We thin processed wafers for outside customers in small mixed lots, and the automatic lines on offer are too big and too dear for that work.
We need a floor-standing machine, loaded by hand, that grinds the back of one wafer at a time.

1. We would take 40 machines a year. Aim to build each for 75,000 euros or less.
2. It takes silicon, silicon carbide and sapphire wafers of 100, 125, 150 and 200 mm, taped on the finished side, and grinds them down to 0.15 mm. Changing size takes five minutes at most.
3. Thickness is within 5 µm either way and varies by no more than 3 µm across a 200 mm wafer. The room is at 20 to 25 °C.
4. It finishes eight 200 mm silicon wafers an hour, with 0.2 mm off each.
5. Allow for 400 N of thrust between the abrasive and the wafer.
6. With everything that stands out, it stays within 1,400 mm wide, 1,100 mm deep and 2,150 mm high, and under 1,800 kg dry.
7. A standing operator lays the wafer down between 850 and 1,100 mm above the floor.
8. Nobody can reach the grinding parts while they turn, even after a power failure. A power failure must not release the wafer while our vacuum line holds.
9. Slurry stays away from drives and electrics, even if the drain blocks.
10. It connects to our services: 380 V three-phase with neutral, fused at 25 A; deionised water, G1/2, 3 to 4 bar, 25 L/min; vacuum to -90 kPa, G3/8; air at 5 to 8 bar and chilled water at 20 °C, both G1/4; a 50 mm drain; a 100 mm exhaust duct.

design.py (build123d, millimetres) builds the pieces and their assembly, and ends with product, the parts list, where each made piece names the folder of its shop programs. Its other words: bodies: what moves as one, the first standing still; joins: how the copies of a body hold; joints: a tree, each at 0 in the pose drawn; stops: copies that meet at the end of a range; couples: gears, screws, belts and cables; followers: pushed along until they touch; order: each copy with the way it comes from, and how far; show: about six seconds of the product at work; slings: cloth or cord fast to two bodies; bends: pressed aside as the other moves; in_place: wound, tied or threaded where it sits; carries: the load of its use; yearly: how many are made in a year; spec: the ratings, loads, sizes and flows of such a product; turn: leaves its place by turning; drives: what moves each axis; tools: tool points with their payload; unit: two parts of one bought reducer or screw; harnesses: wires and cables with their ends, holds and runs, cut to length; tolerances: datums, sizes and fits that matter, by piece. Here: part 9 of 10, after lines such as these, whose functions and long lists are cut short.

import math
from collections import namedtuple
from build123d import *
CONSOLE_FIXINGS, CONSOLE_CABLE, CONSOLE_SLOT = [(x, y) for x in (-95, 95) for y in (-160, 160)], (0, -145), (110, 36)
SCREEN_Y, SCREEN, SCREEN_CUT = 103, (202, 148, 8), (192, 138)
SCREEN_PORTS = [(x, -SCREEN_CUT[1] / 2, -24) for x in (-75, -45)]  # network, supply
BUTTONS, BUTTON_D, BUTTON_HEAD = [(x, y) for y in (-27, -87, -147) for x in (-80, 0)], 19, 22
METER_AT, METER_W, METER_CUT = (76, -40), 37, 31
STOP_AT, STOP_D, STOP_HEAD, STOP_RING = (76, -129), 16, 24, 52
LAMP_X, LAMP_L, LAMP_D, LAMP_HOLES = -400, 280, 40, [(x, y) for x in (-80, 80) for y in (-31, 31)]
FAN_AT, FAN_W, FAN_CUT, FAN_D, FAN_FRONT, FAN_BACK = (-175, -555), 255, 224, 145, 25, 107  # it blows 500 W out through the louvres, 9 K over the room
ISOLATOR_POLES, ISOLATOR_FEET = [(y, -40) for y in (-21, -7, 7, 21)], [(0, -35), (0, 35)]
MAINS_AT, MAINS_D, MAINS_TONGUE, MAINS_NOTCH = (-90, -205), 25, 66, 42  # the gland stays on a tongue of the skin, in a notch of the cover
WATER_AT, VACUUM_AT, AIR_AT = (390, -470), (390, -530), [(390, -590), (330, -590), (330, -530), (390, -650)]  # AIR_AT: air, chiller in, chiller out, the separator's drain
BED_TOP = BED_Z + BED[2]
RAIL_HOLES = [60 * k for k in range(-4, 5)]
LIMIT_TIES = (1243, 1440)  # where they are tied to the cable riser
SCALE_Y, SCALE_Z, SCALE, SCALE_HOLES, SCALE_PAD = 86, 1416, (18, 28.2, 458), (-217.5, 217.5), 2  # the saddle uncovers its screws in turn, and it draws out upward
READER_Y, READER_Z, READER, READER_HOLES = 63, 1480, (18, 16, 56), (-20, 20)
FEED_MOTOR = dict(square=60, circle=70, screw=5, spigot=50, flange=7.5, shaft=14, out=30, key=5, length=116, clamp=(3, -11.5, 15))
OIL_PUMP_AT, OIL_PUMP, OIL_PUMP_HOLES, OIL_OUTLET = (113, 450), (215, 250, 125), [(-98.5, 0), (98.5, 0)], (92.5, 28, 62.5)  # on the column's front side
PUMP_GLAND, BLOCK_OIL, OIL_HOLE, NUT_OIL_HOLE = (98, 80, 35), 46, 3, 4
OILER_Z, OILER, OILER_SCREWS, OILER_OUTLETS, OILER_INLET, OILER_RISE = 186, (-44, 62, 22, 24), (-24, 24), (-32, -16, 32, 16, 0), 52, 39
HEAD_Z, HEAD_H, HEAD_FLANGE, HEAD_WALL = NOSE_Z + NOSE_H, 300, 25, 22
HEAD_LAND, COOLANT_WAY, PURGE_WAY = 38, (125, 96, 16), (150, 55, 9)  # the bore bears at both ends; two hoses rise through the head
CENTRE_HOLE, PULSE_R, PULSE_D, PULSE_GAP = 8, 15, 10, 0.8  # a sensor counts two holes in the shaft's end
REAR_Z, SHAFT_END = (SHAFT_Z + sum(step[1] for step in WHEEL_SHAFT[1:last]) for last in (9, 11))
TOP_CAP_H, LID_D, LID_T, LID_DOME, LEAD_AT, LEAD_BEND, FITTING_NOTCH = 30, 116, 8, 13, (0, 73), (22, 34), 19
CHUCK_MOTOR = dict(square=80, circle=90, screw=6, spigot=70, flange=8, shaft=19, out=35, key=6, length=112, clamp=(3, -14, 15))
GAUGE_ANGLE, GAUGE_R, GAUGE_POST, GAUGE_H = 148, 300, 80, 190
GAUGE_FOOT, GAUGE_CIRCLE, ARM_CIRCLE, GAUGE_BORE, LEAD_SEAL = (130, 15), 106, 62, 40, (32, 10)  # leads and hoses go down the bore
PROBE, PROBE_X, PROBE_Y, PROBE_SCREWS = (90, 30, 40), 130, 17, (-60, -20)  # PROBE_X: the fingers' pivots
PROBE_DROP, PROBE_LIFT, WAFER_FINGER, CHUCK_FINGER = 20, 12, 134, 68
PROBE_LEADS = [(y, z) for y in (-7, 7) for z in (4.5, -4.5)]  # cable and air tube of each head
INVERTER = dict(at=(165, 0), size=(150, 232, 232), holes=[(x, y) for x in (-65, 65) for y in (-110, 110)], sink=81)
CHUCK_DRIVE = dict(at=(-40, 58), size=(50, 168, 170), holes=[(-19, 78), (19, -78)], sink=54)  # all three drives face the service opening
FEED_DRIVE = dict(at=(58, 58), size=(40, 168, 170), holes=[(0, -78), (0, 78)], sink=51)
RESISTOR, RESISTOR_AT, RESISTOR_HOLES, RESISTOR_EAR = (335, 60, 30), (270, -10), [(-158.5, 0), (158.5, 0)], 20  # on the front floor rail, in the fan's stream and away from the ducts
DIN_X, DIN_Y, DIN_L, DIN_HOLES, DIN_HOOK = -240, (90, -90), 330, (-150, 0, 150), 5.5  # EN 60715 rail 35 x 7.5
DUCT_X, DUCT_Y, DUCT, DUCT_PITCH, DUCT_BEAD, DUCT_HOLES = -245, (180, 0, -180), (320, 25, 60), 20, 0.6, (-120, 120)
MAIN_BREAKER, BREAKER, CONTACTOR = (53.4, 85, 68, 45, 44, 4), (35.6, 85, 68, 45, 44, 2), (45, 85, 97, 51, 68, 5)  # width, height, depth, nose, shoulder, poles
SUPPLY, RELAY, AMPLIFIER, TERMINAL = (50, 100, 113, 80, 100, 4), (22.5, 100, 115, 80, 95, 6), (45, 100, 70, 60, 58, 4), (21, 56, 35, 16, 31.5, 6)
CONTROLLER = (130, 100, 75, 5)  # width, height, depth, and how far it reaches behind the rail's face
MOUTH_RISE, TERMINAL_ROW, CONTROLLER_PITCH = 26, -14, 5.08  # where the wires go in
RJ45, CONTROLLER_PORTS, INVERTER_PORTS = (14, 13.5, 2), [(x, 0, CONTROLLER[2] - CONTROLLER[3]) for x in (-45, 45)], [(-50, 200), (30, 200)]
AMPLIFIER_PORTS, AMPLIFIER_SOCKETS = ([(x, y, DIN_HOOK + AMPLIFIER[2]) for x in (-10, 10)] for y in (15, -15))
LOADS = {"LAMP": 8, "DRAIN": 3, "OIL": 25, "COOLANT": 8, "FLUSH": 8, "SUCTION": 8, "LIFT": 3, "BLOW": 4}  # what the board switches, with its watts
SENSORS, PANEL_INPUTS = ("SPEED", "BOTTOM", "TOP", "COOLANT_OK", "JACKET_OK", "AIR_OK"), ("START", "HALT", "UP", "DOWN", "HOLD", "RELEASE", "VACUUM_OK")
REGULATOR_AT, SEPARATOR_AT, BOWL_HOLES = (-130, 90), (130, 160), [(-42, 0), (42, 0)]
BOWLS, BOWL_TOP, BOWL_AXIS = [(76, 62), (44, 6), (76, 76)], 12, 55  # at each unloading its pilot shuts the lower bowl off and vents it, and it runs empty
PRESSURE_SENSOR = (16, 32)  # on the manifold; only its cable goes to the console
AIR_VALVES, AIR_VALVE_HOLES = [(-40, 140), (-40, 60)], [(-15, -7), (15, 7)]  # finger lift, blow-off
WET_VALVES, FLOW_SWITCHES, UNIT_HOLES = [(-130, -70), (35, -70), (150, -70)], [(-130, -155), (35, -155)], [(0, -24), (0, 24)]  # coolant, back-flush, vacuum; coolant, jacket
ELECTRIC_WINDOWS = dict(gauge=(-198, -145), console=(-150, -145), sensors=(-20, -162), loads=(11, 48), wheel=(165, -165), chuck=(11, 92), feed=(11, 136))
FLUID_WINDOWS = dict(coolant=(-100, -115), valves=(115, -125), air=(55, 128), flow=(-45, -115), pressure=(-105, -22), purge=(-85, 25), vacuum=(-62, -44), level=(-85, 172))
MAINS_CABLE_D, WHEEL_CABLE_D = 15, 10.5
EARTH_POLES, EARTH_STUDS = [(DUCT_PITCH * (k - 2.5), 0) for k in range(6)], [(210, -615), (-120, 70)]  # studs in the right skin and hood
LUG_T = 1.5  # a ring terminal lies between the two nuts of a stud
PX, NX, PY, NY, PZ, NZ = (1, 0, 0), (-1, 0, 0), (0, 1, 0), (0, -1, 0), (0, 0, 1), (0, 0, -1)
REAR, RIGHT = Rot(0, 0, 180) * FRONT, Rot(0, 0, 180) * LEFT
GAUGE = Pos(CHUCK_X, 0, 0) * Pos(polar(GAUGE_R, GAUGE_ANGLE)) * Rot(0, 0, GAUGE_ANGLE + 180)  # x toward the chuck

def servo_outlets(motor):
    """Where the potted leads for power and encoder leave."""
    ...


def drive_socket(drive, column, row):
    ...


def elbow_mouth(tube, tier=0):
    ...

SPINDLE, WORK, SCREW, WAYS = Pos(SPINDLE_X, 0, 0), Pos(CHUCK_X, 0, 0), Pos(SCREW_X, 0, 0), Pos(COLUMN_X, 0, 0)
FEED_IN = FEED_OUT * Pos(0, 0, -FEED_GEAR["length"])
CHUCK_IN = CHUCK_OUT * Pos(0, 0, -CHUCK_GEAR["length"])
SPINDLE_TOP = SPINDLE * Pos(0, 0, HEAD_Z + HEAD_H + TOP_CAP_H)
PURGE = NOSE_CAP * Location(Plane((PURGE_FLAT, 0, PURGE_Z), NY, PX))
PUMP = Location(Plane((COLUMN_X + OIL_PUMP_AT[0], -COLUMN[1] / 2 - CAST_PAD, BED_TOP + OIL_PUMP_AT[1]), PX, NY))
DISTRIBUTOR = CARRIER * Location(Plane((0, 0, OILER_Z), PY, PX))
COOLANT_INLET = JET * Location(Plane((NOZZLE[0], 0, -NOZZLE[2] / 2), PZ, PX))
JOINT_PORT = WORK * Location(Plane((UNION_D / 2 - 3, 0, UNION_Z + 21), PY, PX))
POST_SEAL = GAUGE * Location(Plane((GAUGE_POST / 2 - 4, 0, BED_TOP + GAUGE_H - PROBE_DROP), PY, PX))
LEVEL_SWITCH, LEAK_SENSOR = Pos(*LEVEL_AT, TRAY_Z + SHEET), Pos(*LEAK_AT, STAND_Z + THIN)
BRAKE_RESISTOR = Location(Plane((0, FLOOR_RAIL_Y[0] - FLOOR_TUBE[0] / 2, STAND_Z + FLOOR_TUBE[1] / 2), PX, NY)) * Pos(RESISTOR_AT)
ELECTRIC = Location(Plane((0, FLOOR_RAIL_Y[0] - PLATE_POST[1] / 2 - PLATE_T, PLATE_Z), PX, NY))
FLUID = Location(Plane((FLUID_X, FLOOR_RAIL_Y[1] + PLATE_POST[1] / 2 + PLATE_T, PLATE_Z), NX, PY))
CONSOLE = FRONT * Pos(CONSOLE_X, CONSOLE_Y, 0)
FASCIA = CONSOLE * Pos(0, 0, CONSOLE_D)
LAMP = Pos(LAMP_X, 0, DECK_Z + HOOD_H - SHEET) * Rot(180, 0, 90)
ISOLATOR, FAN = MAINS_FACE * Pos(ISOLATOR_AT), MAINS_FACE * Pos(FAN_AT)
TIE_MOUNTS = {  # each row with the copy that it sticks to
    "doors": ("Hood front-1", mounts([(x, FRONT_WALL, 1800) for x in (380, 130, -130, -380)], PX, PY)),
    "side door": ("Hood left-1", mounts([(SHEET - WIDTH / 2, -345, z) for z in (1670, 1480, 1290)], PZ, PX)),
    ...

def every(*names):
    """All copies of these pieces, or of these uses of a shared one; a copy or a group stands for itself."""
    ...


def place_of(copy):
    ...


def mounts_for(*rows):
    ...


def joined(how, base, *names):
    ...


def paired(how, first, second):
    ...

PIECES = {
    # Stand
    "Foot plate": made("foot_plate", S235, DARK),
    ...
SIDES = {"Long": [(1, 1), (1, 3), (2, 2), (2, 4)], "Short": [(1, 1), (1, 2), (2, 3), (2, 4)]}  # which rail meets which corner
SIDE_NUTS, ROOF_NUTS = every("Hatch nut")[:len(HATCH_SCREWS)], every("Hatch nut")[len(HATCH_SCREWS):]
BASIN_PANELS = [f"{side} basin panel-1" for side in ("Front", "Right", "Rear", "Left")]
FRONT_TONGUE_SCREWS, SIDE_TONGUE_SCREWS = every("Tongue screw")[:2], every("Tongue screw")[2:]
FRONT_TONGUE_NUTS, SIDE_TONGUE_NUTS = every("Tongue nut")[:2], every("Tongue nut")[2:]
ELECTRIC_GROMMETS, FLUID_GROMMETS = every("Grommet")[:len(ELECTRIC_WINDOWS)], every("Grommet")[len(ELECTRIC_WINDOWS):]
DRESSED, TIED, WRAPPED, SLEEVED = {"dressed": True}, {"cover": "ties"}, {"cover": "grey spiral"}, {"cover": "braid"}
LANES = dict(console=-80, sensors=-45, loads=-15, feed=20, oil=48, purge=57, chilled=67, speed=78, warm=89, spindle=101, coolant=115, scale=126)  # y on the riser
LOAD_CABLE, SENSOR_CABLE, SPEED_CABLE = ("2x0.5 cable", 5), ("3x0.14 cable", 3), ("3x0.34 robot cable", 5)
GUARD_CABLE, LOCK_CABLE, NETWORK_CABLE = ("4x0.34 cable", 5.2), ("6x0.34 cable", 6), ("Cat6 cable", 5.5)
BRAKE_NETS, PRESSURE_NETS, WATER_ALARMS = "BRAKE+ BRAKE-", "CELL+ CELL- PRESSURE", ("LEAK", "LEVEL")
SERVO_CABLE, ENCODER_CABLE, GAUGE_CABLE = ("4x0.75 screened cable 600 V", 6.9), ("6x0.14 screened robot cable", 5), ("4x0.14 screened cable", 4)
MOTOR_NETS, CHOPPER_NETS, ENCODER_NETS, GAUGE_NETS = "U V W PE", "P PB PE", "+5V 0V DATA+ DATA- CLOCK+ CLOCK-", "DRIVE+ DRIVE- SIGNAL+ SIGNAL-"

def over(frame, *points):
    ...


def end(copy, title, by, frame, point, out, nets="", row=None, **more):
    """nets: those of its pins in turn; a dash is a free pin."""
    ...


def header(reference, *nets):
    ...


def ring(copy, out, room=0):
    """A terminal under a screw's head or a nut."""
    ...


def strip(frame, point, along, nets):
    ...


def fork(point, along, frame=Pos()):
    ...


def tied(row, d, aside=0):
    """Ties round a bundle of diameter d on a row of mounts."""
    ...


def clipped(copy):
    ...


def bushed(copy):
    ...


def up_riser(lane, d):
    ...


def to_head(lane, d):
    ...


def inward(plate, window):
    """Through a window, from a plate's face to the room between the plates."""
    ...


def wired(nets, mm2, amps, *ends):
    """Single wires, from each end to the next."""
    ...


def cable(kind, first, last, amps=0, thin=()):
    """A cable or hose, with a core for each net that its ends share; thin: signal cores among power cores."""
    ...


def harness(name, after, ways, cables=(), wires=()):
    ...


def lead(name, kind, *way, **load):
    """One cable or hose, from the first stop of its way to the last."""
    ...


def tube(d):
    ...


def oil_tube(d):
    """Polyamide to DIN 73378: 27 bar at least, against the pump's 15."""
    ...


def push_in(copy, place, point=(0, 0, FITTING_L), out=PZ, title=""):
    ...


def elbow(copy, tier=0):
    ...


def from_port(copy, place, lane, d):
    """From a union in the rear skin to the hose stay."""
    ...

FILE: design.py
def water_hoses():
    """Deionised water goes to the wheel and, through a regulator, flushes the chuck; chilled water cools the spindle's jacket."""
    way = [*over(SPINDLE, (*COOLANT_WAY[:2], HEAD_Z + HEAD_H + 5)), bushed("Coolant bush-1")]
    jacket = [push_in(copy, place_of(copy)) for copy in every("Water fitting")]
    return [
        lead("Water supply", tube(12), *from_port("Water port-1", WATER_AT, 0, 12), *over(FLUID, (100, 10, 180), (-50, -60, 170), (-86, -70, 110)), elbow("Twin water elbow-1")),
        lead("Flush supply", tube(12), elbow("Twin water elbow-1", 1), *over(FLUID, (-20, -95, 165), (150, -165, 165)), elbow("Water elbow-6")),
        lead("Flush link", tube(12), elbow("Water elbow-5"), *over(FLUID, (100, -116, 110)), elbow("Water elbow-4")),
        lead("Flush", tube(10), elbow("Valve elbow-1"), *over(FLUID, (-23, -38, 100)), push_in("Manifold fitting-1", place_of("Manifold fitting-1"))),
        lead("Coolant link", tube(12), elbow("Water elbow-1"), *over(FLUID, (-180, -112, 110)), elbow("Water elbow-2")),
        lead("Coolant", tube(12), elbow("Water elbow-3"), (315, 70, 330), (365, 95, 560), *to_head("coolant", 12), *way, push_in("Coolant elbow-1", COOLANT_INLET * elbow_mouth(12), (0, 0, 0))),
        lead("Chilled water", tube(8), *from_port("Service port-2", AIR_AT[1], 4, 8), (-30, 240, 345), (-25, 110, 440), (40, 85, 485), *tied("chiller", 8), (330, 100, 530),
             *to_head("chilled", 8), jacket[0]),
        lead("Warm water", tube(8), elbow("Jacket elbow-1"), (245, 105, 320), (260, 115, 400), (350, 115, 510), *to_head("warm", 8), (85, 75, 1594), (0, 45, 1598), (-85, 12, 1595), jacket[1]),
        lead("Chiller return", tube(8), *from_port("Service port-3", AIR_AT[2], 2, 8), *over(FLUID, (130, -140, 130)), elbow("Jacket elbow-2")),
    ]


def air_hoses():
    """Vacuum holds the wafer; air purges the spindle's nose, lifts the gauge's fingers and blows the wafer off."""
    way = [*over(SPINDLE, (*PURGE_WAY[:2], HEAD_Z + HEAD_H + 5)), bushed("Purge bush-1")]
    return [
        lead("Vacuum supply", tube(10), *from_port("Vacuum port-1", VACUUM_AT, 1, 10), *over(FLUID, (250, 30, 145), (195, 135, 135)), elbow("Vacuum elbow-2")),
        lead("Dry vacuum", tube(10), elbow("Vacuum elbow-1"), *over(FLUID, (85, 130, 135), (180, -35, 125)), elbow("Valve elbow-3")),
        lead("Separator drain", tube(8), *from_port("Service port-4", AIR_AT[3], 5, 8), *over(FLUID, (230, -115, 160), (145, -35, 125)), elbow("Drain elbow-1")),
        lead("Suction", tube(10), elbow("Valve elbow-2"), *over(FLUID, (70, -35, 105)), push_in("Manifold fitting-2", place_of("Manifold fitting-2"))),
        lead("Chuck line", tube(10), elbow("Vacuum elbow-3"), (110, 50, 430), (-30, 5, 505), push_in("Joint fitting-1", JOINT_PORT)),
        lead("Air supply", tube(8), *from_port("Service port-1", AIR_AT[0], 3, 8), *over(FLUID, (150, -60, 200), (0, 20, 205), (-140, 80, 160)), elbow("Air inlet elbow-1")),
        lead("Lift supply", tube(6), elbow("Twin supply elbow-1"), *over(FLUID, (-75, 112, 100)), elbow("Air elbow-1")),
        lead("Low supply", tube(6), elbow("Twin supply elbow-1", 1), *over(FLUID, (-50, 80, 118), (50, 42, 118)), elbow("Air elbow-4")),
        lead("Blow supply", tube(6), elbow("Twin purge elbow-1", 1), *over(FLUID, (-22, 31, 75)), elbow("Air elbow-2")),
        lead("Blow-off", tube(6), elbow("Air elbow-3"), *over(FLUID, (-36, 80, 62), (-22, 42, 52)), elbow("Check elbow-1")),
        lead("Purge", tube(6), elbow("Twin purge elbow-1"), *over(FLUID, (0, 30, 90), (-68, 26, 85)), *inward(FLUID, "purge"), (320, 80, 480), *to_head("purge", 6), *way,
             (138, 15, 1140), (122, -18, 1100), push_in("Purge elbow-1", PURGE * elbow_mouth(6), (0, 0, 0))),
    ]


def oil_lines():
    def outlet(y, title):
        return push_in("Oil distributor-1", DISTRIBUTOR, (y, OILER_RISE, -OILER[3] / 2), PY, title)

    arches = [[(172, -80, 1615)], [(190, -72, 1630)], [(178, 80, 1625)], [(194, 72, 1638)], [(180, 0, 1608)]]
    return [
        lead("Oil supply", oil_tube(6), push_in("Oil pump-1", PUMP, OIL_OUTLET, PX), (500, -245, 1360), (500, -200, 1470), *tied("oil", 6), (492, -50, 1495), (440, 20, 1515), (380, 50, 1580),
             *to_head("oil", 6)[-3:], outlet(OILER_INLET, "in")),
        *[lead(f"Oil line {k}", oil_tube(4), outlet(y, str(k)), *arch, push_in(copy, place_of(copy))) for k, (y, arch, copy) in enumerate(zip(OILER_OUTLETS, arches, every("Oil fitting")), 1)],
    ]


def drive_plug(copy, drive, title, by, column, row, nets=""):
    return end(copy, title, by, ELECTRIC * Pos(drive["at"]), drive_socket(drive, column, row), PZ, nets, PY, keyed="cable markers")


def drive_edge(copy, drive, title, by, side, x, z, nets="", **more):
    """An end on a drive's upper (1) or lower (-1) face."""
    return end(copy, title, by, ELECTRIC * Pos(drive["at"]), (x, side * (drive["size"][1] - 25) / 2, z), (0, side, 0), nets, **more)


def motor_leads(copy, frame, motor):
    return [end(copy, title, "lead", frame, point, PY, nets) for title, point, nets in zip(("power", "encoder"), servo_outlets(motor), (MOTOR_NETS, ENCODER_NETS))]


def motor_cables():
    feed, chuck = ("Feed servo drive-1", FEED_DRIVE), ("Chuck servo drive-1", CHUCK_DRIVE)
    feed_power, feed_encoder = motor_leads("Feed motor case-1", FEED_IN, FEED_MOTOR)
    chuck_power, chuck_encoder = motor_leads("Chuck motor case-1", CHUCK_IN, CHUCK_MOTOR)
    feed_out, chuck_out = (drive_plug(*drive, "motor", "pluggable 5.08 4", -1, 1, MOTOR_NETS) for drive in (feed, chuck))
    brake_out = drive_plug(*feed, "brake", "pluggable 3.81 2", -1, 0, BRAKE_NETS)
    brake = end("Feed motor case-1", "brake", "lead", FEED_IN, (-FEED_MOTOR["square"] / 2, 0, -0.6 * FEED_MOTOR["length"]), NX, BRAKE_NETS)
    feed_in, chuck_in, scale_in = (drive_plug(*drive, title, "Micro-Fit 2x3", 1, row, ENCODER_NETS) for drive, title, row in ((feed, "encoder", 1), (chuck, "encoder", 0), (feed, "scale", 0)))
    reader = end("Scale reader-1", "", "lead", WAYS, (-SCALE_PAD - READER[0] / 2, READER_Y, READER_Z + READER[2] / 2), PZ, ENCODER_NETS)
    at_feed, at_chuck = fork((*ELECTRIC_WINDOWS["feed"], 150), PZ, ELECTRIC), fork((*ELECTRIC_WINDOWS["chuck"], 150), PZ, ELECTRIC)
    riser, below, above, beside = up_riser("feed", 13.4), fork((372, LANES["feed"], 1320), PZ), fork((372, LANES["feed"], 1725), PZ), fork((-290, 90, 350), NY)
    spindle_nets = f"{MOTOR_NETS} PTC1 PTC2"
    return [
        lead("Wheel motor", ("6x2.5 screened robot cable 600 V", WHEEL_CABLE_D), drive_edge("Inverter-1", INVERTER, "motor", "ferrule", -1, 0, 100, spindle_nets, pitch=8),
             *inward(ELECTRIC, "wheel"), (175, -40, 290), (250, 40, 480), (355, 80, 600), *to_head("spindle", WHEEL_CABLE_D),
             end("Stator winding-1", "", "lead", SPINDLE_TOP * Pos(LEAD_AT), (LEAD_BEND[1], 0, LEAD_BEND[0]), PX, spindle_nets, drawn="Spindle gland-1"), amps=16, thin=("PTC1", "PTC2")),
        lead("Wheel brake", ("3x1.5 silicone cable 600 V", 8), drive_edge("Inverter-1", INVERTER, "chopper", "ferrule", -1, -52, 110, CHOPPER_NETS, pitch=8),
             end("Brake resistor-1", "", "lead", BRAKE_RESISTOR, (RESISTOR_EAR - RESISTOR[0] / 2, 18, RESISTOR[2] / 2 + 2), NX, CHOPPER_NETS), amps=2.6),
        harness("Feed motor", "Plate screw-1", [
            [feed_out, *over(ELECTRIC, (30, 108, 226)), at_feed, TIED, *inward(ELECTRIC, "feed"), (70, -70, 558), *tied("feed", 13.4), (350, -20, 566), *riser[:3], below, *riser[3:], above], [above, feed_power],
            [feed_in, *over(ELECTRIC, (42, 112, 235)), at_feed], [scale_in, *over(ELECTRIC, (48, 95, 250)), at_feed], [above, (385, 10, 1820), feed_encoder],
            [brake_out, *over(ELECTRIC, (24, 85, 245)), at_feed], [above, (340, -60, 1815), brake],
            [below, (392, 50, 1410), (392, 115, 1540), *to_head("scale", 5)[-3:], (132, 115, 1600), (160, 80, 1574), *tied("scale", 5), (215, READER_Y, 1565), (232, READER_Y, 1545), reader],
        ], [cable(SERVO_CABLE, feed_out, feed_power, 1.6), cable(LOAD_CABLE, brake_out, brake, 0.3), cable(ENCODER_CABLE, feed_in, feed_encoder, 0.1), cable(ENCODER_CABLE, scale_in, reader, 0.1)]),
        harness("Chuck motor", "Plate screw-1", [
            [chuck_out, *over(ELECTRIC, (-20, 85, 224)), at_chuck, *inward(ELECTRIC, "chuck"), (-40, -72, 510), *tied("chuck", 12), (-292, -50, 420), beside, chuck_power],
            [chuck_in, *over(ELECTRIC, (-12, 62, 222)), at_chuck], [beside, chuck_encoder],
        ], [cable(SERVO_CABLE, chuck_out, chuck_power, 5.5), cable(ENCODER_CABLE, chuck_in, chuck_encoder, 0.1)]),
    ]


def rail_socket(copy, title, by, point, nets=""):
    return end(copy, title, by, place_of(copy), point, PZ, nets, keyed="cable markers", fitted_in_place=True)


def terminal_front(copy, nets, first=0):
    """Where a cable of the machine goes into a terminal block, from its pole first on."""
    wide, *_, shoulder, poles = TERMINAL
    points = [(wide / poles * (first + k - (poles - 1) / 2), TERMINAL_ROW, DIN_HOOK + shoulder) for k in range(len(nets.split()))]
    pins = {str(k): list(point) for k, point in enumerate(over(place_of(copy), *points), 1)}
    return end(copy, f"front {first + 1}", "ferrule", place_of(copy), (Vector(points[0]) + Vector(points[-1])) / 2, PZ, nets, pins=pins)


def bus_cables():
    """From the controller through the gauge amplifier and the three drives."""
    chuck, feed = ("Chuck servo drive-1", CHUCK_DRIVE), ("Feed servo drive-1", FEED_DRIVE)
    amplifier = [rail_socket("Gauge amplifier-1", title, "RJ45", point) for title, point in zip(("in", "out"), AMPLIFIER_PORTS)]
    return [
        lead("Bus 1", NETWORK_CABLE, rail_socket("Controller-1", "bus", "RJ45", CONTROLLER_PORTS[0]), *over(ELECTRIC, (-315, -72, 150)), amplifier[0]),
        lead("Bus 2", NETWORK_CABLE, amplifier[1], *over(ELECTRIC, (-190, -55, 190), (-100, -10, 240)), drive_plug(*chuck, "in", "RJ45", -1, -1)),
        lead("Bus 3", NETWORK_CABLE, drive_plug(*chuck, "out", "RJ45", 1, -1), *over(ELECTRIC, (10, 11, 238)), drive_plug(*feed, "in", "RJ45", -1, -1)),
        lead("Bus 4", NETWORK_CABLE, drive_plug(*feed, "out", "RJ45", 1, -1), *over(ELECTRIC, (72, -25, 232)), *tied("bus", 5.5), *over(ELECTRIC, (140, -175, 206)),
             drive_edge("Inverter-1", INVERTER, "in", "RJ45", -1, *INVERTER_PORTS[1])),
    ]


def load_harness():
    """The board switches each load's return."""
    def leads(load, copy, frame, point, out, by="lead"):
        return end(copy, "", by, frame, point, out, f"+24V_LOAD {load}")

    plugs = [header(f"J{11 + k}", "+24V_LOAD", load) for k, load in enumerate(LOADS)]
    wet = [leads(load, copy, FLUID * Pos(place), (26, -12, 58), NY, "screw") for load, copy, place in zip(("COOLANT", "FLUSH", "SUCTION"), every("Media valve", "Suction valve"), WET_VALVES)]
    air = [leads(load, copy, FLUID * Pos(place), (50, 28, 18), PZ, "screw") for load, copy, place in zip(("LIFT", "BLOW"), every("Air valve", "Blow valve"), AIR_VALVES)]
    lamp, pump = leads("LAMP", "Lamp-1", LAMP, (LAMP_L / 2, 0, 32), PX), leads("OIL", "Oil pump-1", PUMP, PUMP_GLAND, PX)
    drain = leads("DRAIN", "Water separator-1", FLUID * Pos(SEPARATOR_AT), (-52, -BOWL_TOP - BOWLS[0][1], BOWL_AXIS + 15), PZ, "screw")
    board, split, fluid = fork((5, 0, 105), NY, ELECTRIC), fork((215, -95, 478), (1, 1, 0)), fork((30, 10, -110), PZ, FLUID)
    valves, pilots = (fork((*FLUID_WINDOWS[window], 12), PZ, FLUID) for window in ("valves", "air"))
    lower, upper, middle = up_riser("loads", 10)[:2], up_riser("loads", 5)[2:], fork((371, LANES["loads"], 1120), PZ)
    return harness("Loads", "@hood", [
        *[[plug, board] for plug in plugs], [board, TIED, *inward(ELECTRIC, "loads"), *tied("loads", 17), split, fluid], [fluid, *inward(FLUID, "coolant")[::-1], wet[0]],
        [fluid, TIED, *inward(FLUID, "valves")[1:], valves], [valves, wet[1]], [valves, wet[2]],
        [fluid, TIED, *inward(FLUID, "air")[1:], pilots], *[[pilots, *over(FLUID, (32, y, 50)), valve] for valve, y in zip(air, (148, 108))], [pilots, *over(FLUID, (64, 110, 100)), drain],
        [split, SLEEVED, (320, -30, 510), *lower, middle], [middle, *upper, (360, -200, 1875), *tied("lamp", 5), lamp],
        [middle, (425, -20, 1235), (490, -62, 1268), *tied("oil pump", 5), (500, -195, 1320), pump],
    ], [cable(LOAD_CABLE, plug, load, round(watts / 24, 2)) for plug, load, watts in zip(plugs, [lamp, drain, pump, *wet, *air], LOADS.values())])


def sensor_harness():
    seats = [("Speed sensor-1", "lead", SPINDLE, (0, PULSE_R, SHAFT_END + PULSE_GAP + 35), PZ),
             *[(copy, "lead", place_of(copy), (-4, 0, 11 * way[2]), way) for copy, way in zip(every("Limit sensor"), (PZ, NZ))],
             *[(copy, "M8 3", FLUID * Pos(place), (0, 0, 58), PZ) for copy, place in zip(every("Flow switch"), FLOW_SWITCHES)],
             ("Air regulator-1", "M8 3", FLUID * Pos(REGULATOR_AT), (0, -15, 73), NY)]
    plugs = [header(f"J{21 + k}", "+24V_SENSE", "GND", name) for k, name in enumerate(SENSORS)]
    speed, bottom, top, coolant, jacket, air = sensors = [end(copy, "", *seat, " ".join(plug.nets), keyed="cable markers") for (copy, *seat), plug in zip(seats, plugs)]
    alarms = [terminal_front("Terminal-5", f"+24V GND {net}", 3 * k) for k, net in enumerate(WATER_ALARMS)]
    leak, flood = end("Leak sensor-1", "", "lead", LEAK_SENSOR, (0, 0, 16), PZ, "+24V GND LEAK"), end("Level switch-1", "", "lead", LEVEL_SWITCH, (0, 0, -12), NZ, "+24V GND LEVEL")
    board, split, fluid = fork((*ELECTRIC_WINDOWS["sensors"], 30), PZ, ELECTRIC), fork((270, -90, 335), (1, 1, 0)), fork((-60, -80, -70), PZ, FLUID)
    flow, limits = fork((*FLUID_WINDOWS["flow"], 60), PZ, FLUID), fork((370, LANES["sensors"], 1290), PZ)
    holes = [[(405, -112, z - 5), held, bushed(copy)] for z, held, copy in zip(LIMIT_TIES, tied("limits", 3), every("Lead bush"))]
    return harness("Sensors", "Plate screw-1", [
        *[[plug, *over(ELECTRIC, (7 * k - 35, -148, 60)), board] for k, plug in enumerate(plugs)],
        [board, TIED, *inward(ELECTRIC, "sensors"), (12, -92, 300), *tied("sensors", 10), split, fluid, *inward(FLUID, "flow")[::-1], flow],
        [flow, coolant], [flow, jacket], [fluid, *inward(FLUID, "pressure")[::-1], *over(FLUID, (-115, -5, 65)), air],
        *[[alarm, *over(ELECTRIC, (x, -128, 80), (-60, -160, 90)), board] for alarm, x in zip(alarms, (-128, -120))],
        [split, (245, -20, 290), (90, 15, 230), leak], [fluid, (290, 70, 500), *inward(FLUID, "level")[::-1], *tied("level", 3), flood],
        [split, TIED, (385, -50, 450), *up_riser("sensors", 8)[:3], limits],
        [limits, (395, -65, 1320), *holes[0], bottom], [limits, (398, -65, 1390), *holes[1], top],
        [limits, (405, 0, 1380), (390, 72, 1465), *to_head("speed", 5)[-4:], (100, 72, 1618), (50, 45, 1630), (5, 25, 1630), speed],
    ], [cable(SPEED_CABLE if sensor is speed else SENSOR_CABLE, plug, sensor, 0.02) for plug, sensor in zip(plugs + alarms, [*sensors, leak, flood])])


def gauge_harness(k, name):
    """A head's cable and air tube pass the seal and go down the post."""
    copy, back, aside = f"Gauge head-{k + 1}", GAUGE * Pos(PROBE_X + 10 - PROBE[0], 0, BED_TOP + GAUGE_H - PROBE_DROP), 4.4 * k - 2.2
    places = PROBE_LEADS[2 * k:2 * k + 2]
    coil, lift = end(copy, "coil", "lead", back, (0, *places[0]), NX, GAUGE_NETS), push_in(copy, back, (0, *places[1]), NX, "lift")
    plug, valve = rail_socket("Gauge amplifier-1", f"channel {k + 1}", "M8 4", AMPLIFIER_SOCKETS[k], GAUGE_NETS), elbow("Twin air elbow-1", k)
    meeting, post = fork((-375 + 3 * aside, -50, 600), PY), fork((-8, places[0][0], BED_TOP + GAUGE_H - 80), PZ, GAUGE)
    return harness(name, "Gauge arm screw-1", [
        [plug, *over(ELECTRIC, (-221 + 3 * aside, -125, 142)), *inward(ELECTRIC, "gauge"), (-250, -85, 300), *tied("gauge", 4, -aside), meeting],
        [valve, (240, 50, 600 + 3 * aside), (180, -90, 598 + aside), *tied("lift", 4, -aside), meeting], [meeting, TIED, *over(GAUGE, (0, places[0][0], 690)), post],
        *[[post, *over(POST_SEAL, (*place, -LEAD_SEAL[1] - 2), (*place, 2)), head] for place, head in zip(places, (coil, lift))],
    ], [cable(GAUGE_CABLE, plug, coil, 0.01), cable(tube(4), valve, lift)])


def guard_nets(k):
    """Both channels of the safety loop, ahead of its switch k and behind it; and the solenoid of a door's lock."""
    return f"GUARD_A{k} GUARD_A{k + 1} GUARD_B{k} GUARD_B{k + 1}" + " UNLOCK GND" * (k > 1)


def hood_harness():
    """Console and door switches. Stop button, front door and side door lie in series."""
    *guards, supply = [terminal_front(copy, nets) for copy, nets in zip(every("Terminal"), [*map(guard_nets, (1, 2, 3)), "+24V GND"])]
    inputs, network = header("J4", "+24V_SENSE", "GND", *PANEL_INPUTS), rail_socket("Controller-1", "panel", "RJ45", CONTROLLER_PORTS[1])
    vacuum = end("Pressure sensor-1", "", "M8 3", place_of("Pressure sensor-1"), (PRESSURE_SENSOR[0] / 2, 0, PRESSURE_SENSOR[1] - 6), PX, PRESSURE_NETS, keyed="cable markers")
    stop = end("Stop button-1", "", "solder", FASCIA, (*STOP_AT, -34), NZ, guard_nets(1), pitch=3)
    front_door, side_door = (end(f"Interlock switch-{k}", "", "lead", place_of(f"Switch gland-{k}"), (0, 0, 24), PZ, guard_nets(k + 1), drawn=f"Switch gland-{k}", fitted_in_place=True)
                             for k in (1, 2))
    buttons = [end(copy, "", "solder", place_of(copy), (0, 0, -37), NZ, f"+24V_SENSE {net}", pitch=9.5) for copy, net in zip(every("Push button"), PANEL_INPUTS)]
    display, sensing = (end("Vacuum display-1", title, "lead", FASCIA * Pos(METER_AT), (0, y, -25), NZ, nets)
                        for title, y, nets in (("", 11, "+24V_SENSE GND VACUUM_OK"), ("sensor", -8, PRESSURE_NETS)))
    screen_network, screen_supply = (end("Touch panel-1", title, by, FASCIA * Pos(0, SCREEN_Y), point, NY, nets)
                                     for title, by, point, nets in zip(("network", "supply"), ("RJ45", "pluggable 3.81 2"), SCREEN_PORTS, ("", "+24V GND")))
    cores, spine = strip(FASCIA, (-60, -45, -80), PX, inputs.nets), [fork((-40, y + 25, -68), NY, FASCIA) for _, y in BUTTONS[2::2]]
    rail, below = fork((*ELECTRIC_WINDOWS["console"], 45), PZ, ELECTRIC), fork((385, LANES["console"], 600), PZ)
    corner, doors, box = fork((470, -260, 1815), NY), fork((-460, -380, 1805), NX), tied("console", 15.5)[0]
    return harness("Hood", "@hood", [
        *[[node, *over(ELECTRIC, (x, -124, 76)), rail] for node, x in zip((*guards, supply), (-190, -175, -160, -146))],
        [network, *over(ELECTRIC, (-230, -125, 175)), rail], [inputs, *over(ELECTRIC, (10, -145, 110), (-100, -158, 125)), rail],
        [rail, TIED, *inward(ELECTRIC, "console"), (-115, -65, 325), *tied("panel", 17), (350, -100, 440), below, *up_riser("console", 17.5), (395, -130, 1790), corner,
         SLEEVED, *map(clipped, every("Cable clip")), *over(CONSOLE * Pos(CONSOLE_CABLE), (40, 0, -10), (-30, 0, 8)), box],
        [vacuum, *over(FLUID, (-72, -24, 85)), *inward(FLUID, "vacuum"), (310, 40, 420), (400, -50, 510), below], [corner, TIED, *tied("doors", 12), doors],
        [doors, (-500, -335, 1855), (-528, -342, 1900), front_door], [doors, (-530, -325, 1785), *tied("side door", 6), (-574, -324, 1255), side_door],
        [box, screen_network], [box, screen_supply], [box, *over(FASCIA, (-60, -72, -90), (10, -75, -88), (66, -55, -62)), sensing],
        [box, *over(FASCIA, (-40, -62, -90), (50, -115, -80)), stop], [box, cores, spine[0], spine[1]],
        *[[start, button] for start, button in zip((cores, cores, spine[0], spine[0], spine[1], spine[1]), buttons)], [cores, display],
    ], [cable(GUARD_CABLE, guards[0], stop, 0.05), cable(LOCK_CABLE, guards[1], front_door, 0.17), cable(LOCK_CABLE, guards[2], side_door, 0.17), cable(("9x0.25 cable", 7), inputs, cores, 0.1),
        cable(LOAD_CABLE, supply, screen_supply, 0.25), cable(NETWORK_CABLE, network, screen_network), cable(SENSOR_CABLE, vacuum, sensing, 0.02)],
        wired("+24V_SENSE", 0.25, 0.1, cores, *buttons, display) + wired("GND VACUUM_OK", 0.25, 0.05, cores, display)
        + [wire for button in buttons for wire in wired(button.nets[1], 0.25, 0.01, cores, button)])


def rail_ends(copy, sizes, *rows):
    """A rail device's terminals: the nets of its upper row, and of its lower one."""
    wide, high, *_, poles = sizes
    return [terminal_row(copy, title, (0, side * high / 2, DIN_HOOK + MOUTH_RISE), nets, wide / poles, poles) for title, side, nets in zip(("top", "bottom"), (1, -1), rows)]


def terminal_row(copy, title, middle, nets, pitch, poles):
    frame = place_of(copy) * Pos(middle)
    pins = {str(k + 1): list(*over(frame, (pitch * (k - (poles - 1) / 2), 0, 0))) for k in range(len(nets.split()))}
    return end(copy, title, "ferrule", frame, (0, 0, 0), PY if middle[1] > 0 else NY, nets, pins=pins)


def in_duct(y, ends):
    """Forks on a duct's floor, from the left, each ahead of the slot that an end's wires leave by; and the ways that join them."""
    slots = [DUCT_X + DUCT_PITCH * round((node.data["at"][0] - DUCT_X) / DUCT_PITCH) for node in ends]
    forks = {x: fork((x - 14, y, 12.5), PX, ELECTRIC) for x in sorted(set(slots))}
    ways = [list(forks.values())]
    for x, node in zip(slots, ends):
        wall = y - node.data["out"][2] * DUCT[1] / 2
        ways.append([forks[x], DRESSED, *over(ELECTRIC, (x, wall, 32)), node])
    return list(forks.values()), ways

def cabinet_harness():
    """A phase takes a new figure behind each device."""
    gland = RIGHT * Pos(MAINS_AT)
    mains = end("Mains gland-1", "", "open", gland, (0, 0, 24), NZ, "0L1 0L2 0L3 0N PE")
    cores = strip(gland, (0, 0, -16), NZ, mains.nets)
    switch_in, switch_out = (end("Isolator body-1", title, "ferrule", ISOLATOR, (29 * side, 0, -37), (side, 0, 0), nets,
                                 pins={str(k): list(point) for k, point in enumerate(over(ISOLATOR, *[(29 * side, y, z) for y, z in ISOLATOR_POLES]), 1)})
                             for title, side, nets in (("in", 1, "0L1 0L2 0L3 0N"), ("out", -1, "L1 L2 L3 N")))
    main = rail_ends("Main breaker-1", MAIN_BREAKER, "L1 L2 L3 N", "1L1 1L2 1L3 1N")
    servos, small = rail_ends("Branch breaker-1", BREAKER, "4L 4N", "3L1 1N"), rail_ends("Control breaker-1", BREAKER, "5L 5N", "1L3 1N")
    first, second = (rail_ends(f"Contactor-{k}", CONTACTOR, "2L1 2L2 2L3 CHECK POWER", nets) for k, nets in ((1, "1L1 1L2 1L3 RESET GND"), (2, "3L1 3L2 3L3 READY GND")))
    supply = rail_ends("Power supply-1", SUPPLY, "5L 5N PE", "+24V GND")
    relay = rail_ends("Safety relay-1", RELAY, "COIL READY SAFE", "+24V GND GUARD_A1 GUARD_A4 GUARD_B1 GUARD_B4")
    *guards, panel = [rail_ends(copy, TERMINAL, nets)[0] for copy, nets in zip(every("Terminal"), [*map(guard_nets, (1, 2, 3)), "+24V GND"])]
    amplifier, = rail_ends("Gauge amplifier-1", AMPLIFIER, "+24V GND")
    standstill = rail_ends("Standstill relay-1", RELAY, "+24V GND OPEN UNLOCK", "U V W")
    alarms = [terminal_row("Terminal-5", f"top {3 * k + 1}", (TERMINAL[0] * (k - 0.5) / 2, TERMINAL[1] / 2, DIN_HOOK + MOUTH_RISE), f"+24V GND {net}", TERMINAL[0] / TERMINAL[-1], 3)
              for k, net in enumerate(WATER_ALARMS)]
    phases, brake = drive_edge("Inverter-1", INVERTER, "phases", "ferrule", -1, 45, 100, "U V W", pitch=8), drive_edge("Feed servo drive-1", FEED_DRIVE, "brake supply", "ferrule", 1, 8, 115, "POWER GND", pitch=6)
    thermostat = end("Brake resistor-1", "cut-out", "spade 4.8", BRAKE_RESISTOR, (RESISTOR[0] / 2 - RESISTOR_EAR, 18, RESISTOR[2] / 2 + 2), PX, "COIL POWER", pitch=9)
    board, orders, reports = header("J1", "GND", "+24V"), header("J2", *(f"{load}_ON" for load in LOADS)), header("J3", *(f"{name}_IN" for name in SENSORS + PANEL_INPUTS))
    ins, outs = ([terminal_row("Controller-1", f"{title} {k + 1}", (7 * CONTROLLER_PITCH * (k - 1) * side, side * CONTROLLER[1] / 2, MOUTH_RISE), " ".join(nets), CONTROLLER_PITCH, 7)
                  for k, nets in enumerate((("+24V", "GND", *own), plug.nets[:half], plug.nets[half:]))]
                 for title, side, own, plug, half in (("inputs", 1, ("SAFE", *WATER_ALARMS), reports, 6), ("outputs", -1, ("RESET", "OPEN"), orders, 4)))
    inverter = drive_edge("Inverter-1", INVERTER, "mains", "ferrule", 1, 0, 100, "3L1 3L2 3L3 PE", pitch=8)
    drives = [drive_edge(copy, drive, "mains", "ferrule", 1, 8, 75, "4L 4N PE", pitch=6) for copy, drive in (("Chuck servo drive-1", CHUCK_DRIVE), ("Feed servo drive-1", FEED_DRIVE))]
    fan = end("Filter fan-1", "", "ferrule", FAN, (0, FAN_D / 2 + 4, -80), PY, "5L 5N PE", pitch=6)
    bar, stand = [ring(copy, PY) for copy in every("Earth screw")[:len(EARTH_POLES)]], ring("Earth screw-7", NY)
    earth_in, earth_on = ring("Earth screw-12", PX), ring("Earth screw-13", PX)
    uppers, lowers = zip(main, servos, small, first, second, supply, relay)
    top, top_ways = in_duct(DUCT_Y[0], uppers)
    middle, middle_ways = in_duct(DUCT_Y[1], [*lowers, *ins, amplifier, *guards, panel, *alarms, standstill[0]])
    bottom, bottom_ways = in_duct(DUCT_Y[2], [*outs, standstill[1]])
    trunk, held = [fork((x, DUCT_Y[0], 12.5), PX, ELECTRIC) for x in (-55, 45, 120, 285, 350, 425)], tied("mains", 15.6)
    low, high = fork((430, -165, 510), NZ), fork((545, -170, 640), (1, 0, 1))
    return harness("Cabinet", "@right skin", [
        [mains, cores, switch_in], *top_ways, *middle_ways, *bottom_ways,
        [top[0], WRAPPED, *over(ELECTRIC, (-440, 150, 30), (-440, 30, 30)), middle[0], WRAPPED, *over(ELECTRIC, (-435, -30, 25), (-435, -150, 25)), bottom[0]],
        [middle[-1], *over(ELECTRIC, (-80, -2, 15), (-72, -25, 40)), board], [bottom[-1], SLEEVED, *over(ELECTRIC, (-45, -186, 12)), *tied("standstill", 7), *over(ELECTRIC, (130, -165, 70), (205, -155, 95)), phases],
        [middle[-1], TIED, *over(ELECTRIC, (-80, -4, 32), (-78, -50, 52), (-40, -98, 62)), reports], [bottom[-1], TIED, *over(ELECTRIC, (-78, -174, 36), (-76, -130, 62), (-40, -84, 72)), orders],
        [top[-1], trunk[0], held[2], *trunk[1:3], held[1], *trunk[3:5], held[0], trunk[5], *tied("isolator", 13), high, (562, -265, 680), switch_out], [high, (568, -140, 655), (560, -85, 660), earth_on],
        *[[node, drive] for node, drive in zip(trunk, [*drives, inverter])], [trunk[1], *over(ELECTRIC, (58, 180, 85)), brake], *[[trunk[3 + k // 3], pole] for k, pole in enumerate(bar)],
        [trunk[5], low, fan], [low, (465, -165, 270), stand], [low, (450, -185, 300), (455, -160, 200), thermostat], [cores, (552, -88, 745), earth_in],
    ], [cable(("5x6 cable 600 V", MAINS_CABLE_D), mains, cores, 20)], [
        *wired("0L1 0L2 0L3 0N", 6, 20, cores, switch_in), *wired("L1 L2 L3", 6, 20, switch_out, main[0]), *wired("N", 6, 7, switch_out, main[0]),
        *wired("1L1 1L2 1L3", 6, 20, main[1], first[1]), *wired("2L1 2L2 2L3", 6, 20, first[0], second[0]), *wired("3L1 3L2 3L3", 6, 15, second[1], inverter),
        *wired("1L3", 2.5, 1, first[1], small[1]), *wired("3L1", 2.5, 6, second[1], servos[1]), *wired("1N", 2.5, 7, main[1], servos[1], small[1]),
        *wired("4L 4N", 1.5, 6, servos[0], *drives), *wired("5L 5N", 0.75, 1, small[0], supply[0], fan),
        *wired("PE", 6, 0, cores, earth_in), *wired("PE", 6, 0, earth_on, bar[5]), *wired("PE", 6, 0, bar[4], stand), *wired("PE", 6, 0, bar[3], inverter), *wired("PE", 1.5, 0, bar[2], *drives),
        *wired("PE", 0.75, 0, bar[1], fan), *wired("PE", 0.75, 0, bar[0], supply[0]),
        *wired("+24V GND", 0.75, 3.2, supply[1], board), *wired("+24V", 0.75, 1.5, supply[1], relay[1], standstill[0], *alarms[::-1], panel, amplifier, ins[0], outs[0]),
        *wired("GND", 0.75, 1.5, supply[1], relay[1], standstill[0], *alarms[::-1], panel, guards[2], guards[1], second[1], first[1], amplifier, ins[0], outs[0], brake),
        *wired("COIL", 0.75, 0.8, relay[0], thermostat), *wired("POWER", 0.75, 0.8, thermostat, brake, second[0], first[0]), *wired("SAFE", 0.75, 0.01, relay[0], ins[0]),
        *wired("U V W", 1.5, 0.01, phases, standstill[1]), *wired("OPEN", 0.5, 0.35, outs[0], standstill[0]), *wired("UNLOCK", 0.5, 0.35, standstill[0], guards[2], guards[1]),
        *[wire for net, alarm in zip(WATER_ALARMS, alarms) for wire in wired(net, 0.25, 0.01, alarm, ins[0])],
        # the relay resets only through the mirror contacts of both contactors
        *wired("RESET", 0.75, 0.05, outs[0], first[1]), *wired("CHECK", 0.75, 0.05, first[0], second[0]), *wired("READY", 0.75, 0.05, second[1], relay[0]),
        *[wire for k, pair in enumerate(zip([relay[1], *guards], [*guards, relay[1]]), 1) for wire in wired(f"GUARD_A{k} GUARD_B{k}", 0.5, 0.05, *pair)],
        *[wire for rows, plug in ((ins, reports), (outs, orders)) for row in rows[1:] for wire in wired(" ".join(row.nets), 0.25, 0.01, row, plug)],
    ])


def earth_bonds():
    """Skin, hood and service panels each from the stand, the console's plate from the hood; one wire to a screw or stud."""
    bonds = {
        ("Skin earth", "@right skin"): [ring("Earth screw-8", PY), (525, 190, 245), ring("Earth nut-1", NY, LUG_T)],
        ("Hood earth", "@hood"): [ring("Earth screw-9", NY), (562, -90, 940), ring("Earth nut-2", NY, LUG_T)],
        ("Console earth", "@hood"): [ring("Earth nut-3", NY, LUG_T), *over(CONSOLE, (100, 30, 20), (85, 5, 70)), ring("Earth nut-4", PX, LUG_T)],
        ("Front panel earth", "@panel 1"): [ring("Earth screw-10", PX), (-200, -365, 305), ring("Earth nut-5", PX, LUG_T)],
        ("Rear panel earth", "@panel 2"): [ring("Earth screw-11", PX), (200, 365, 305), ring("Earth nut-6", PX, LUG_T)],
    }
    return [harness(name, after, [way], wires=wired("PE", 4, 0, way[0], way[-1])) for (name, after), way in bonds.items()]


# Supplies: 380 V 3~ with neutral, 20 A, through the mains gland, isolator and main breaker; 220 V 10 A from the branch breaker, 6 A from the control breaker; 24 V 5 A from the power supply.
# Behind both contactors: the inverter, with the wheel motor and the brake resistor; through the branch breaker, the servo drives and their motors. The scale goes to the feed drive.
# Ahead of them, through the control breaker: fan and power supply.
# Earth: the mains core goes to the isolator's bracket, a wire from there to the earth bar, and from there a wire each to the stand, inverter, servo drives, fan and power supply. A wiper joins the front door to the hood.
# The serrated screws of skins, floor pan and hatches cut through the coat and earth them.
# Through the interface board, to and from the controller: LOADS, SENSORS and PANEL_INPUTS. On its bus: gauge amplifier and drives; on its network: the touch panel.
# Stop button and both door locks: two channels in series to the safety relay. The drives brake at once, and it then drops both contactors (stop category 1).
# Springs lock both doors. The controller's OPEN reaches their solenoids only through the standstill relay, which senses the wheel motor's phases; without power they stay locked.
# The contactors' coils and the feed brake, which the feed drive switches, are fed through the safety relay and the brake resistor's cut-out.
# Leak sensor and level switch go straight to the controller, which lifts the wheel and shuts coolant and flush. The suction valve is open at rest, so the wafer stays held without power.
HARNESSES = [
    cabinet_harness(), *earth_bonds(), *motor_cables(), *bus_cables(), load_harness(), sensor_harness(), gauge_harness(0, "Wafer gauge"), gauge_harness(1, "Chuck gauge"), hood_harness(),
    *water_hoses(), *air_hoses(), *oil_lines(),
]

product = {
    "name": "Vertical wafer thinning grinder",
    "yearly": 40,
    "pieces": PIECES,
    "bodies": {
        "frame": every("Bed"),
        "feed": every("Saddle", "Saddle screw", "Nut dowel", "Guide block", "Ball nut", "Nut housing", "Ball nut screw", "Stop rod", "Scale reader", "Reader arm", "Reader arm screw", "Reader screw", "Bellows screw",
                      "Head", "Head bolt", "Head dowel", "Head cover", "Head cover lid", "Front cover screw", "Rear cover screw", "Spindle nose", "Nose screw", "Nose cap",
                      "Nose cap screw", "Purge elbow", "Front bearing outer ring", "Bearing retainer", "Retainer screw", "Spindle stator", "Cooling jacket", "Jacket O-ring",
                      "Spindle housing", "Housing screw", "Water plug", "Water fitting", "Top cap", "Top cap screw", "Rear bearing outer ring", "Bearing lid", "Bearing lid screw", "Spindle gland",
                      "Coolant nozzle", "Nozzle screw", "Coolant elbow", "Coolant bush", "Purge bush", "Stator winding", "Jacket pin", "Speed sensor", "Speed sensor nut",
                      "Oil distributor", "Distributor screw", "Oil fitting", "Oil O-ring", "Tow arm", "Tow arm screw", "Way apron", "Apron screw", *mounts_for("scale")),
        "wheel": every("Wheel shaft", "Front bearing inner ring", "Front spacer", "Front lock nut", "Spindle rotor", "Rear bearing inner ring", "Rear lock nut",
                       "Wheel flange", "Flange screw", "Wheel body", "Diamond segment", "Wheel screw", "Trim screw", "Rotor cage"),
        "feed screw": every("Ball screw", "Fixed support bearing", "Screw lock nut", "Free support bearing", "Screw circlip", "Coupling", "Coupling screw", "Feed gearbox shaft"),
        "feed rotor": every("Feed motor shaft", "Feed gearbox hub", "Feed hub screw"),
        "chuck": every("Work shaft", "Work bearing inner ring", "Work spacer", "Work lock nut", "Shaft O-ring", "Table", "Table screw", "Zone O-ring", "Chuck frame", "Porous disc",
                       "Porous ring 125", "Porous ring 150", "Porous ring 200", "Chuck screw", "Wafer", "Pulley key", "Chuck pulley", "Pulley lock nut", "Rotary joint rotor", "Size detent body"),
        "drive pulley": every("Chuck gearbox shaft", "Drive pulley", "Pulley set screw"),
        "chuck rotor": every("Chuck motor shaft", "Chuck gearbox hub", "Chuck hub screw"),
        "size screw": every("Size screw", "Size screw O-ring"),
        "size detent": every("Size detent ball"),
        "wafer finger": every("Wafer finger"),
        "chuck finger": every("Chuck finger"),
        "front door": every("Front door", "Front gasket", "Front pane", "Front pane frame", "Front pane stud", "Front pane nut", "Roller axle", "Roller nut", "Interlock tongue-1", *FRONT_TONGUE_SCREWS, *FRONT_TONGUE_NUTS,
                            "Earth wiper", "Wiper screw", "Wiper nut"),
        **{f"roller {k}": [f"Roller-{k}"] for k in (1, 2, 3, 4)},
        "side door": every("Side door", "Side gasket", "Side pane", "Side pane frame", "Side pane stud", "Side pane nut", "Handle", "Handle screw", "Lock arm", "Interlock tongue-2",
                           *SIDE_TONGUE_SCREWS, *SIDE_TONGUE_NUTS, "Door bracket", "Gas spring tube", "Gas spring nut-2"),
        **{f"detent {k}": [f"Detent ball-{k}"] for k in (1, 2)},
        "front panel": ["Service panel-1", "Panel hook-1", "Latch case-1", "Latch case-2", "M5 weld stud-1", "Earth stud nut-5", "Earth nut-5"],
        "rear panel": ["Service panel-2", "Panel hook-2", "Latch case-3", "Latch case-4", "M5 weld stud-2", "Earth stud nut-6", "Earth nut-6"],
        **{f"latch {k}": [f"Latch lever-{k}"] for k in (1, 2, 3, 4)},
        "isolator": every("Isolator knob"),
        "stop button": every("Stop button head"),
        **{f"button {k}": [f"Push button cap-{k}"] for k in range(1, len(BUTTONS) + 1)},
    },
    "joins": [
        # MAG fillets on the stand and the hood's frame, plug welds on its sheets, TIG on stainless, stud welds
        *paired("weld", "Leg", "Foot plate"), *paired("weld", "Leg cap", "Leg"),
        *[[f"{size} {rail}-{k}", f"{corner}-{n}", "weld"] for size, meets in SIDES.items() for k, n in meets for rail, corner in (("sill", "Leg"), ("top rail", "Leg cap"), ("hood rail", "Hood post"))],
        *[[f"Bearer-{k}", f"{other}-{n}", "weld"] for k, n in SIDES["Short"] for other in ("Leg", "Bed pad")],
        *[join for k in (1, 2) for join in joined("weld", f"Short sill-{k}", "Floor rail", "Rear floor rail") + joined("weld", f"Short top rail-{k}", "Long top rail")],
        *joined("weld", "Floor rail-1", "Plate post-1", "Plate post-2"), *joined("weld", "Rear floor rail-1", "Plate post-3", "Plate post-4"), *paired("weld", "Plate post", "Bearer"),
        ["Hose stay-1", "Long sill-2", "weld"], ["Drain stay-1", "Leg-2", "weld"],
        *joined("weld", "Left bulkhead-1", "Short sill-1", "Plate post-1", "Bearer-1"), *joined("weld", "Right bulkhead-1", "Short sill-2", "Plate post-2", "Bearer-2"),
        *paired("weld", "Upper bulkhead", "Bearer"), *paired("weld", "Upper bulkhead", "Short top rail"),
        *joined("weld", "Hood front-1", "Hood post-1", "Hood post-3", "Long hood rail-1", "Roof", "Door jamb", "Door sill", "Door track", "Interlock block-1", "Cable cowl"),
        ["Door stop-1", "Hood post-1", "weld"], ["Far door stop-1", "Hood post-3", "weld"],
        *joined("weld", "Hood rear-1", "Hood post-2", "Hood post-4", "Long hood rail-2", "Roof", "Baffle", "Exhaust spigot"),
        *joined("weld", "Hood left-1", "Hood post-1", "Hood post-2", "Short hood rail-1", "Roof", "Guide stud", "Wall bracket", "Interlock block-2"),
        *joined("weld", "Hood right-1", "Hood post-3", "Hood post-4", "Short hood rail-2", "Roof"),
        *joined("weld", "Hood front-1", "Hood left", "Hood right"), *joined("weld", "Hood rear-1", "Hood left", "Hood right"),  # corners and mitres are welded tight
        *joined("weld", "Front door-1", "Front pane stud"), *joined("weld", "Side door-1", "Side pane stud", "Lock arm", "Door bracket"),
        *joined("weld", "Tray-1", "Column collar", "Tray corner", "Tray dam", *BASIN_PANELS), *paired("weld", "Tray dam", "Column collar"), ["Column collar-1", "Column collar-2", "weld"], ["Table collar-1", "Collar plate-1", "weld"],
        *joined("weld", "Sump-1", "Drain pipe", *BASIN_PANELS), *[[panel, BASIN_PANELS[k - 1], "weld"] for k, panel in enumerate(BASIN_PANELS)],
        *joined("weld", "Kerb-1", "Collar seat", *BASIN_PANELS[:2]), ["Post collar-1", BASIN_PANELS[3], "weld"], *joined("weld", "Collar seat-1", "Collar stud"),
        *joined("weld", "Splash wall-1", "Cheek strip"), *joined("weld", "Drip tray-1", "Floor pan", "Drip socket"), *paired("weld", "Panel hook", "Service panel"), *paired("weld", "Panel stud", "Service panel"),
        ["Head cover lid-1", "Head cover-1", "weld"], ["Gauge rib-1", "Gauge arm-1", "weld"], *joined("weld", "Console plate-1", "Console plate stud"),
        *joined("weld", "Drip roof-1", "Roof angle", "Downpipe"), ["Drip chute-1", "Rear skin-1", "weld"], *joined("weld", "Isolator bracket-1", "Leg-3", "Upper bulkhead-2"),
        *joined("press", "Bed-1", "Column dowel"), *joined("press", "Saddle-1", "Head dowel", "Nut dowel"), *joined("press", "Column-1", "Lead bush"), *joined("press", "Head-1", "Coolant bush", "Purge bush"),
        *joined("press", "Spindle nose-1", "Front bearing outer ring"), *joined("press", "Wheel shaft-1", "Front bearing inner ring", "Rear bearing inner ring", "Spindle rotor"),
        *joined("press", "Work housing-1", "Work bearing outer ring"), *joined("press", "Work shaft-1", "Work bearing inner ring"),
        ["Rear bearing outer ring-1", "Top cap-1", "press"], ["Spindle stator-1", "Cooling jacket-1", "press"], ["Lip seal-1", "Seal cap-1", "press"],
        *[[plug, f"Guide rail-{k // len(RAIL_HOLES) + 1}", "press"] for k, plug in enumerate(every("Rail plug"))],
        *joined("press", "Spindle housing-1", "Water plug"), ["Jacket pin-1", "Spindle nose-1", "press"], ["Screw circlip-1", "Ball screw-1", "snap"],
        ["Free support bearing-1", "Ball screw-1", "press"], ["Drain clamp-1", "Drain bend-1", "clamp"], ["Post seal-1", "Gauge post-1", "press"],
        ["Drain bend-1", "Drain pipe-1", "press"],  # a lip ring in the bend's socket grips the pipe
        *joined("press", "Hood right-1", *SIDE_NUTS), *joined("press", "Console box-1", "Console plate nut"), *joined("press", "Belt guard-1", "Guard nut"),
        *joined("press", "Coupling guard-1", "Coupling guard nut"), *joined("press", "Hood front-1", "Console nut", "Earth stud-3"), *joined("press", "Roof-1", "Lamp stud", *ROOF_NUTS),
        *joined("press", "Door guide-1", "Guide pin-1", "Guide pin-2"), *joined("press", "Door guide-2", "Guide pin-3", "Guide pin-4"),
        *joined("clamp", "Coupling-1", "Ball screw", "Feed gearbox shaft"),
        ["Feed gearbox hub-1", "Feed motor shaft-1", "clamp"], ["Chuck gearbox hub-1", "Chuck motor shaft-1", "clamp"],
        *joined("glue", "Wheel body-1", "Diamond segment"), *joined("glue", "Chuck frame-1", "Porous disc", "Porous ring 125", "Porous ring 150", "Porous ring 200"),
        ["Touch panel glass-1", "Touch panel-1", "glue"], ["Leak sensor-1", "Drip tray-1", "glue"], ["Strainer-1", "Sump-1", "rests"], ["Wafer-1", "Chuck frame-1", "rests"],  # at work the vacuum holds the wafer
        *joined("snap", "Mounting rail-1", "Main breaker", "Branch breaker", "Control breaker", "Contactor", "Power supply", "Safety relay"),
        *joined("snap", "Mounting rail-2", "Controller", "Gauge amplifier", "Terminal", "Standstill relay"),
        *joined("snap", "Service panel-1", "Latch case-1", "Latch case-2"), *joined("snap", "Service panel-2", "Latch case-3", "Latch case-4"),
        *joined("snap", "Console plate-1", "Touch panel", "Vacuum display"),
        ["Filter fan-1", "Mains cover-1", "snap"], *joined("press", "Right skin-1", "Mains cover nut"), *joined("press", "Mains cover-1", "Isolator nut"),
        *joined("snap", "Electric plate-1", *ELECTRIC_GROMMETS), *joined("snap", "Fluid plate-1", *FLUID_GROMMETS), ["Console grommet-1", "Hood front-1", "snap"],
        *paired("snap", "Duct lid", "Wiring duct"), ["Lead seal-1", "Gauge post-1", "press"], ["Earth stud-1", "Right skin-1", "press"], ["Earth stud-2", "Hood right-1", "press"],
        *[join for row, (base, _) in TIE_MOUNTS.items() for join in joined("glue", base, *mounts_for(row))], *joined("glue", "Hood front-1", "Cable clip"),
        *paired("glue", "Jamb seal", "Door jamb"), *paired("glue", "Sill seal", "Door sill"), *joined("glue", "Hood left-1", "Side seal"),
        # Anaerobic compound locks the cap and trim screws that turn with wheel and chuck, and seals the water plugs; these stand as plain threads
    ],
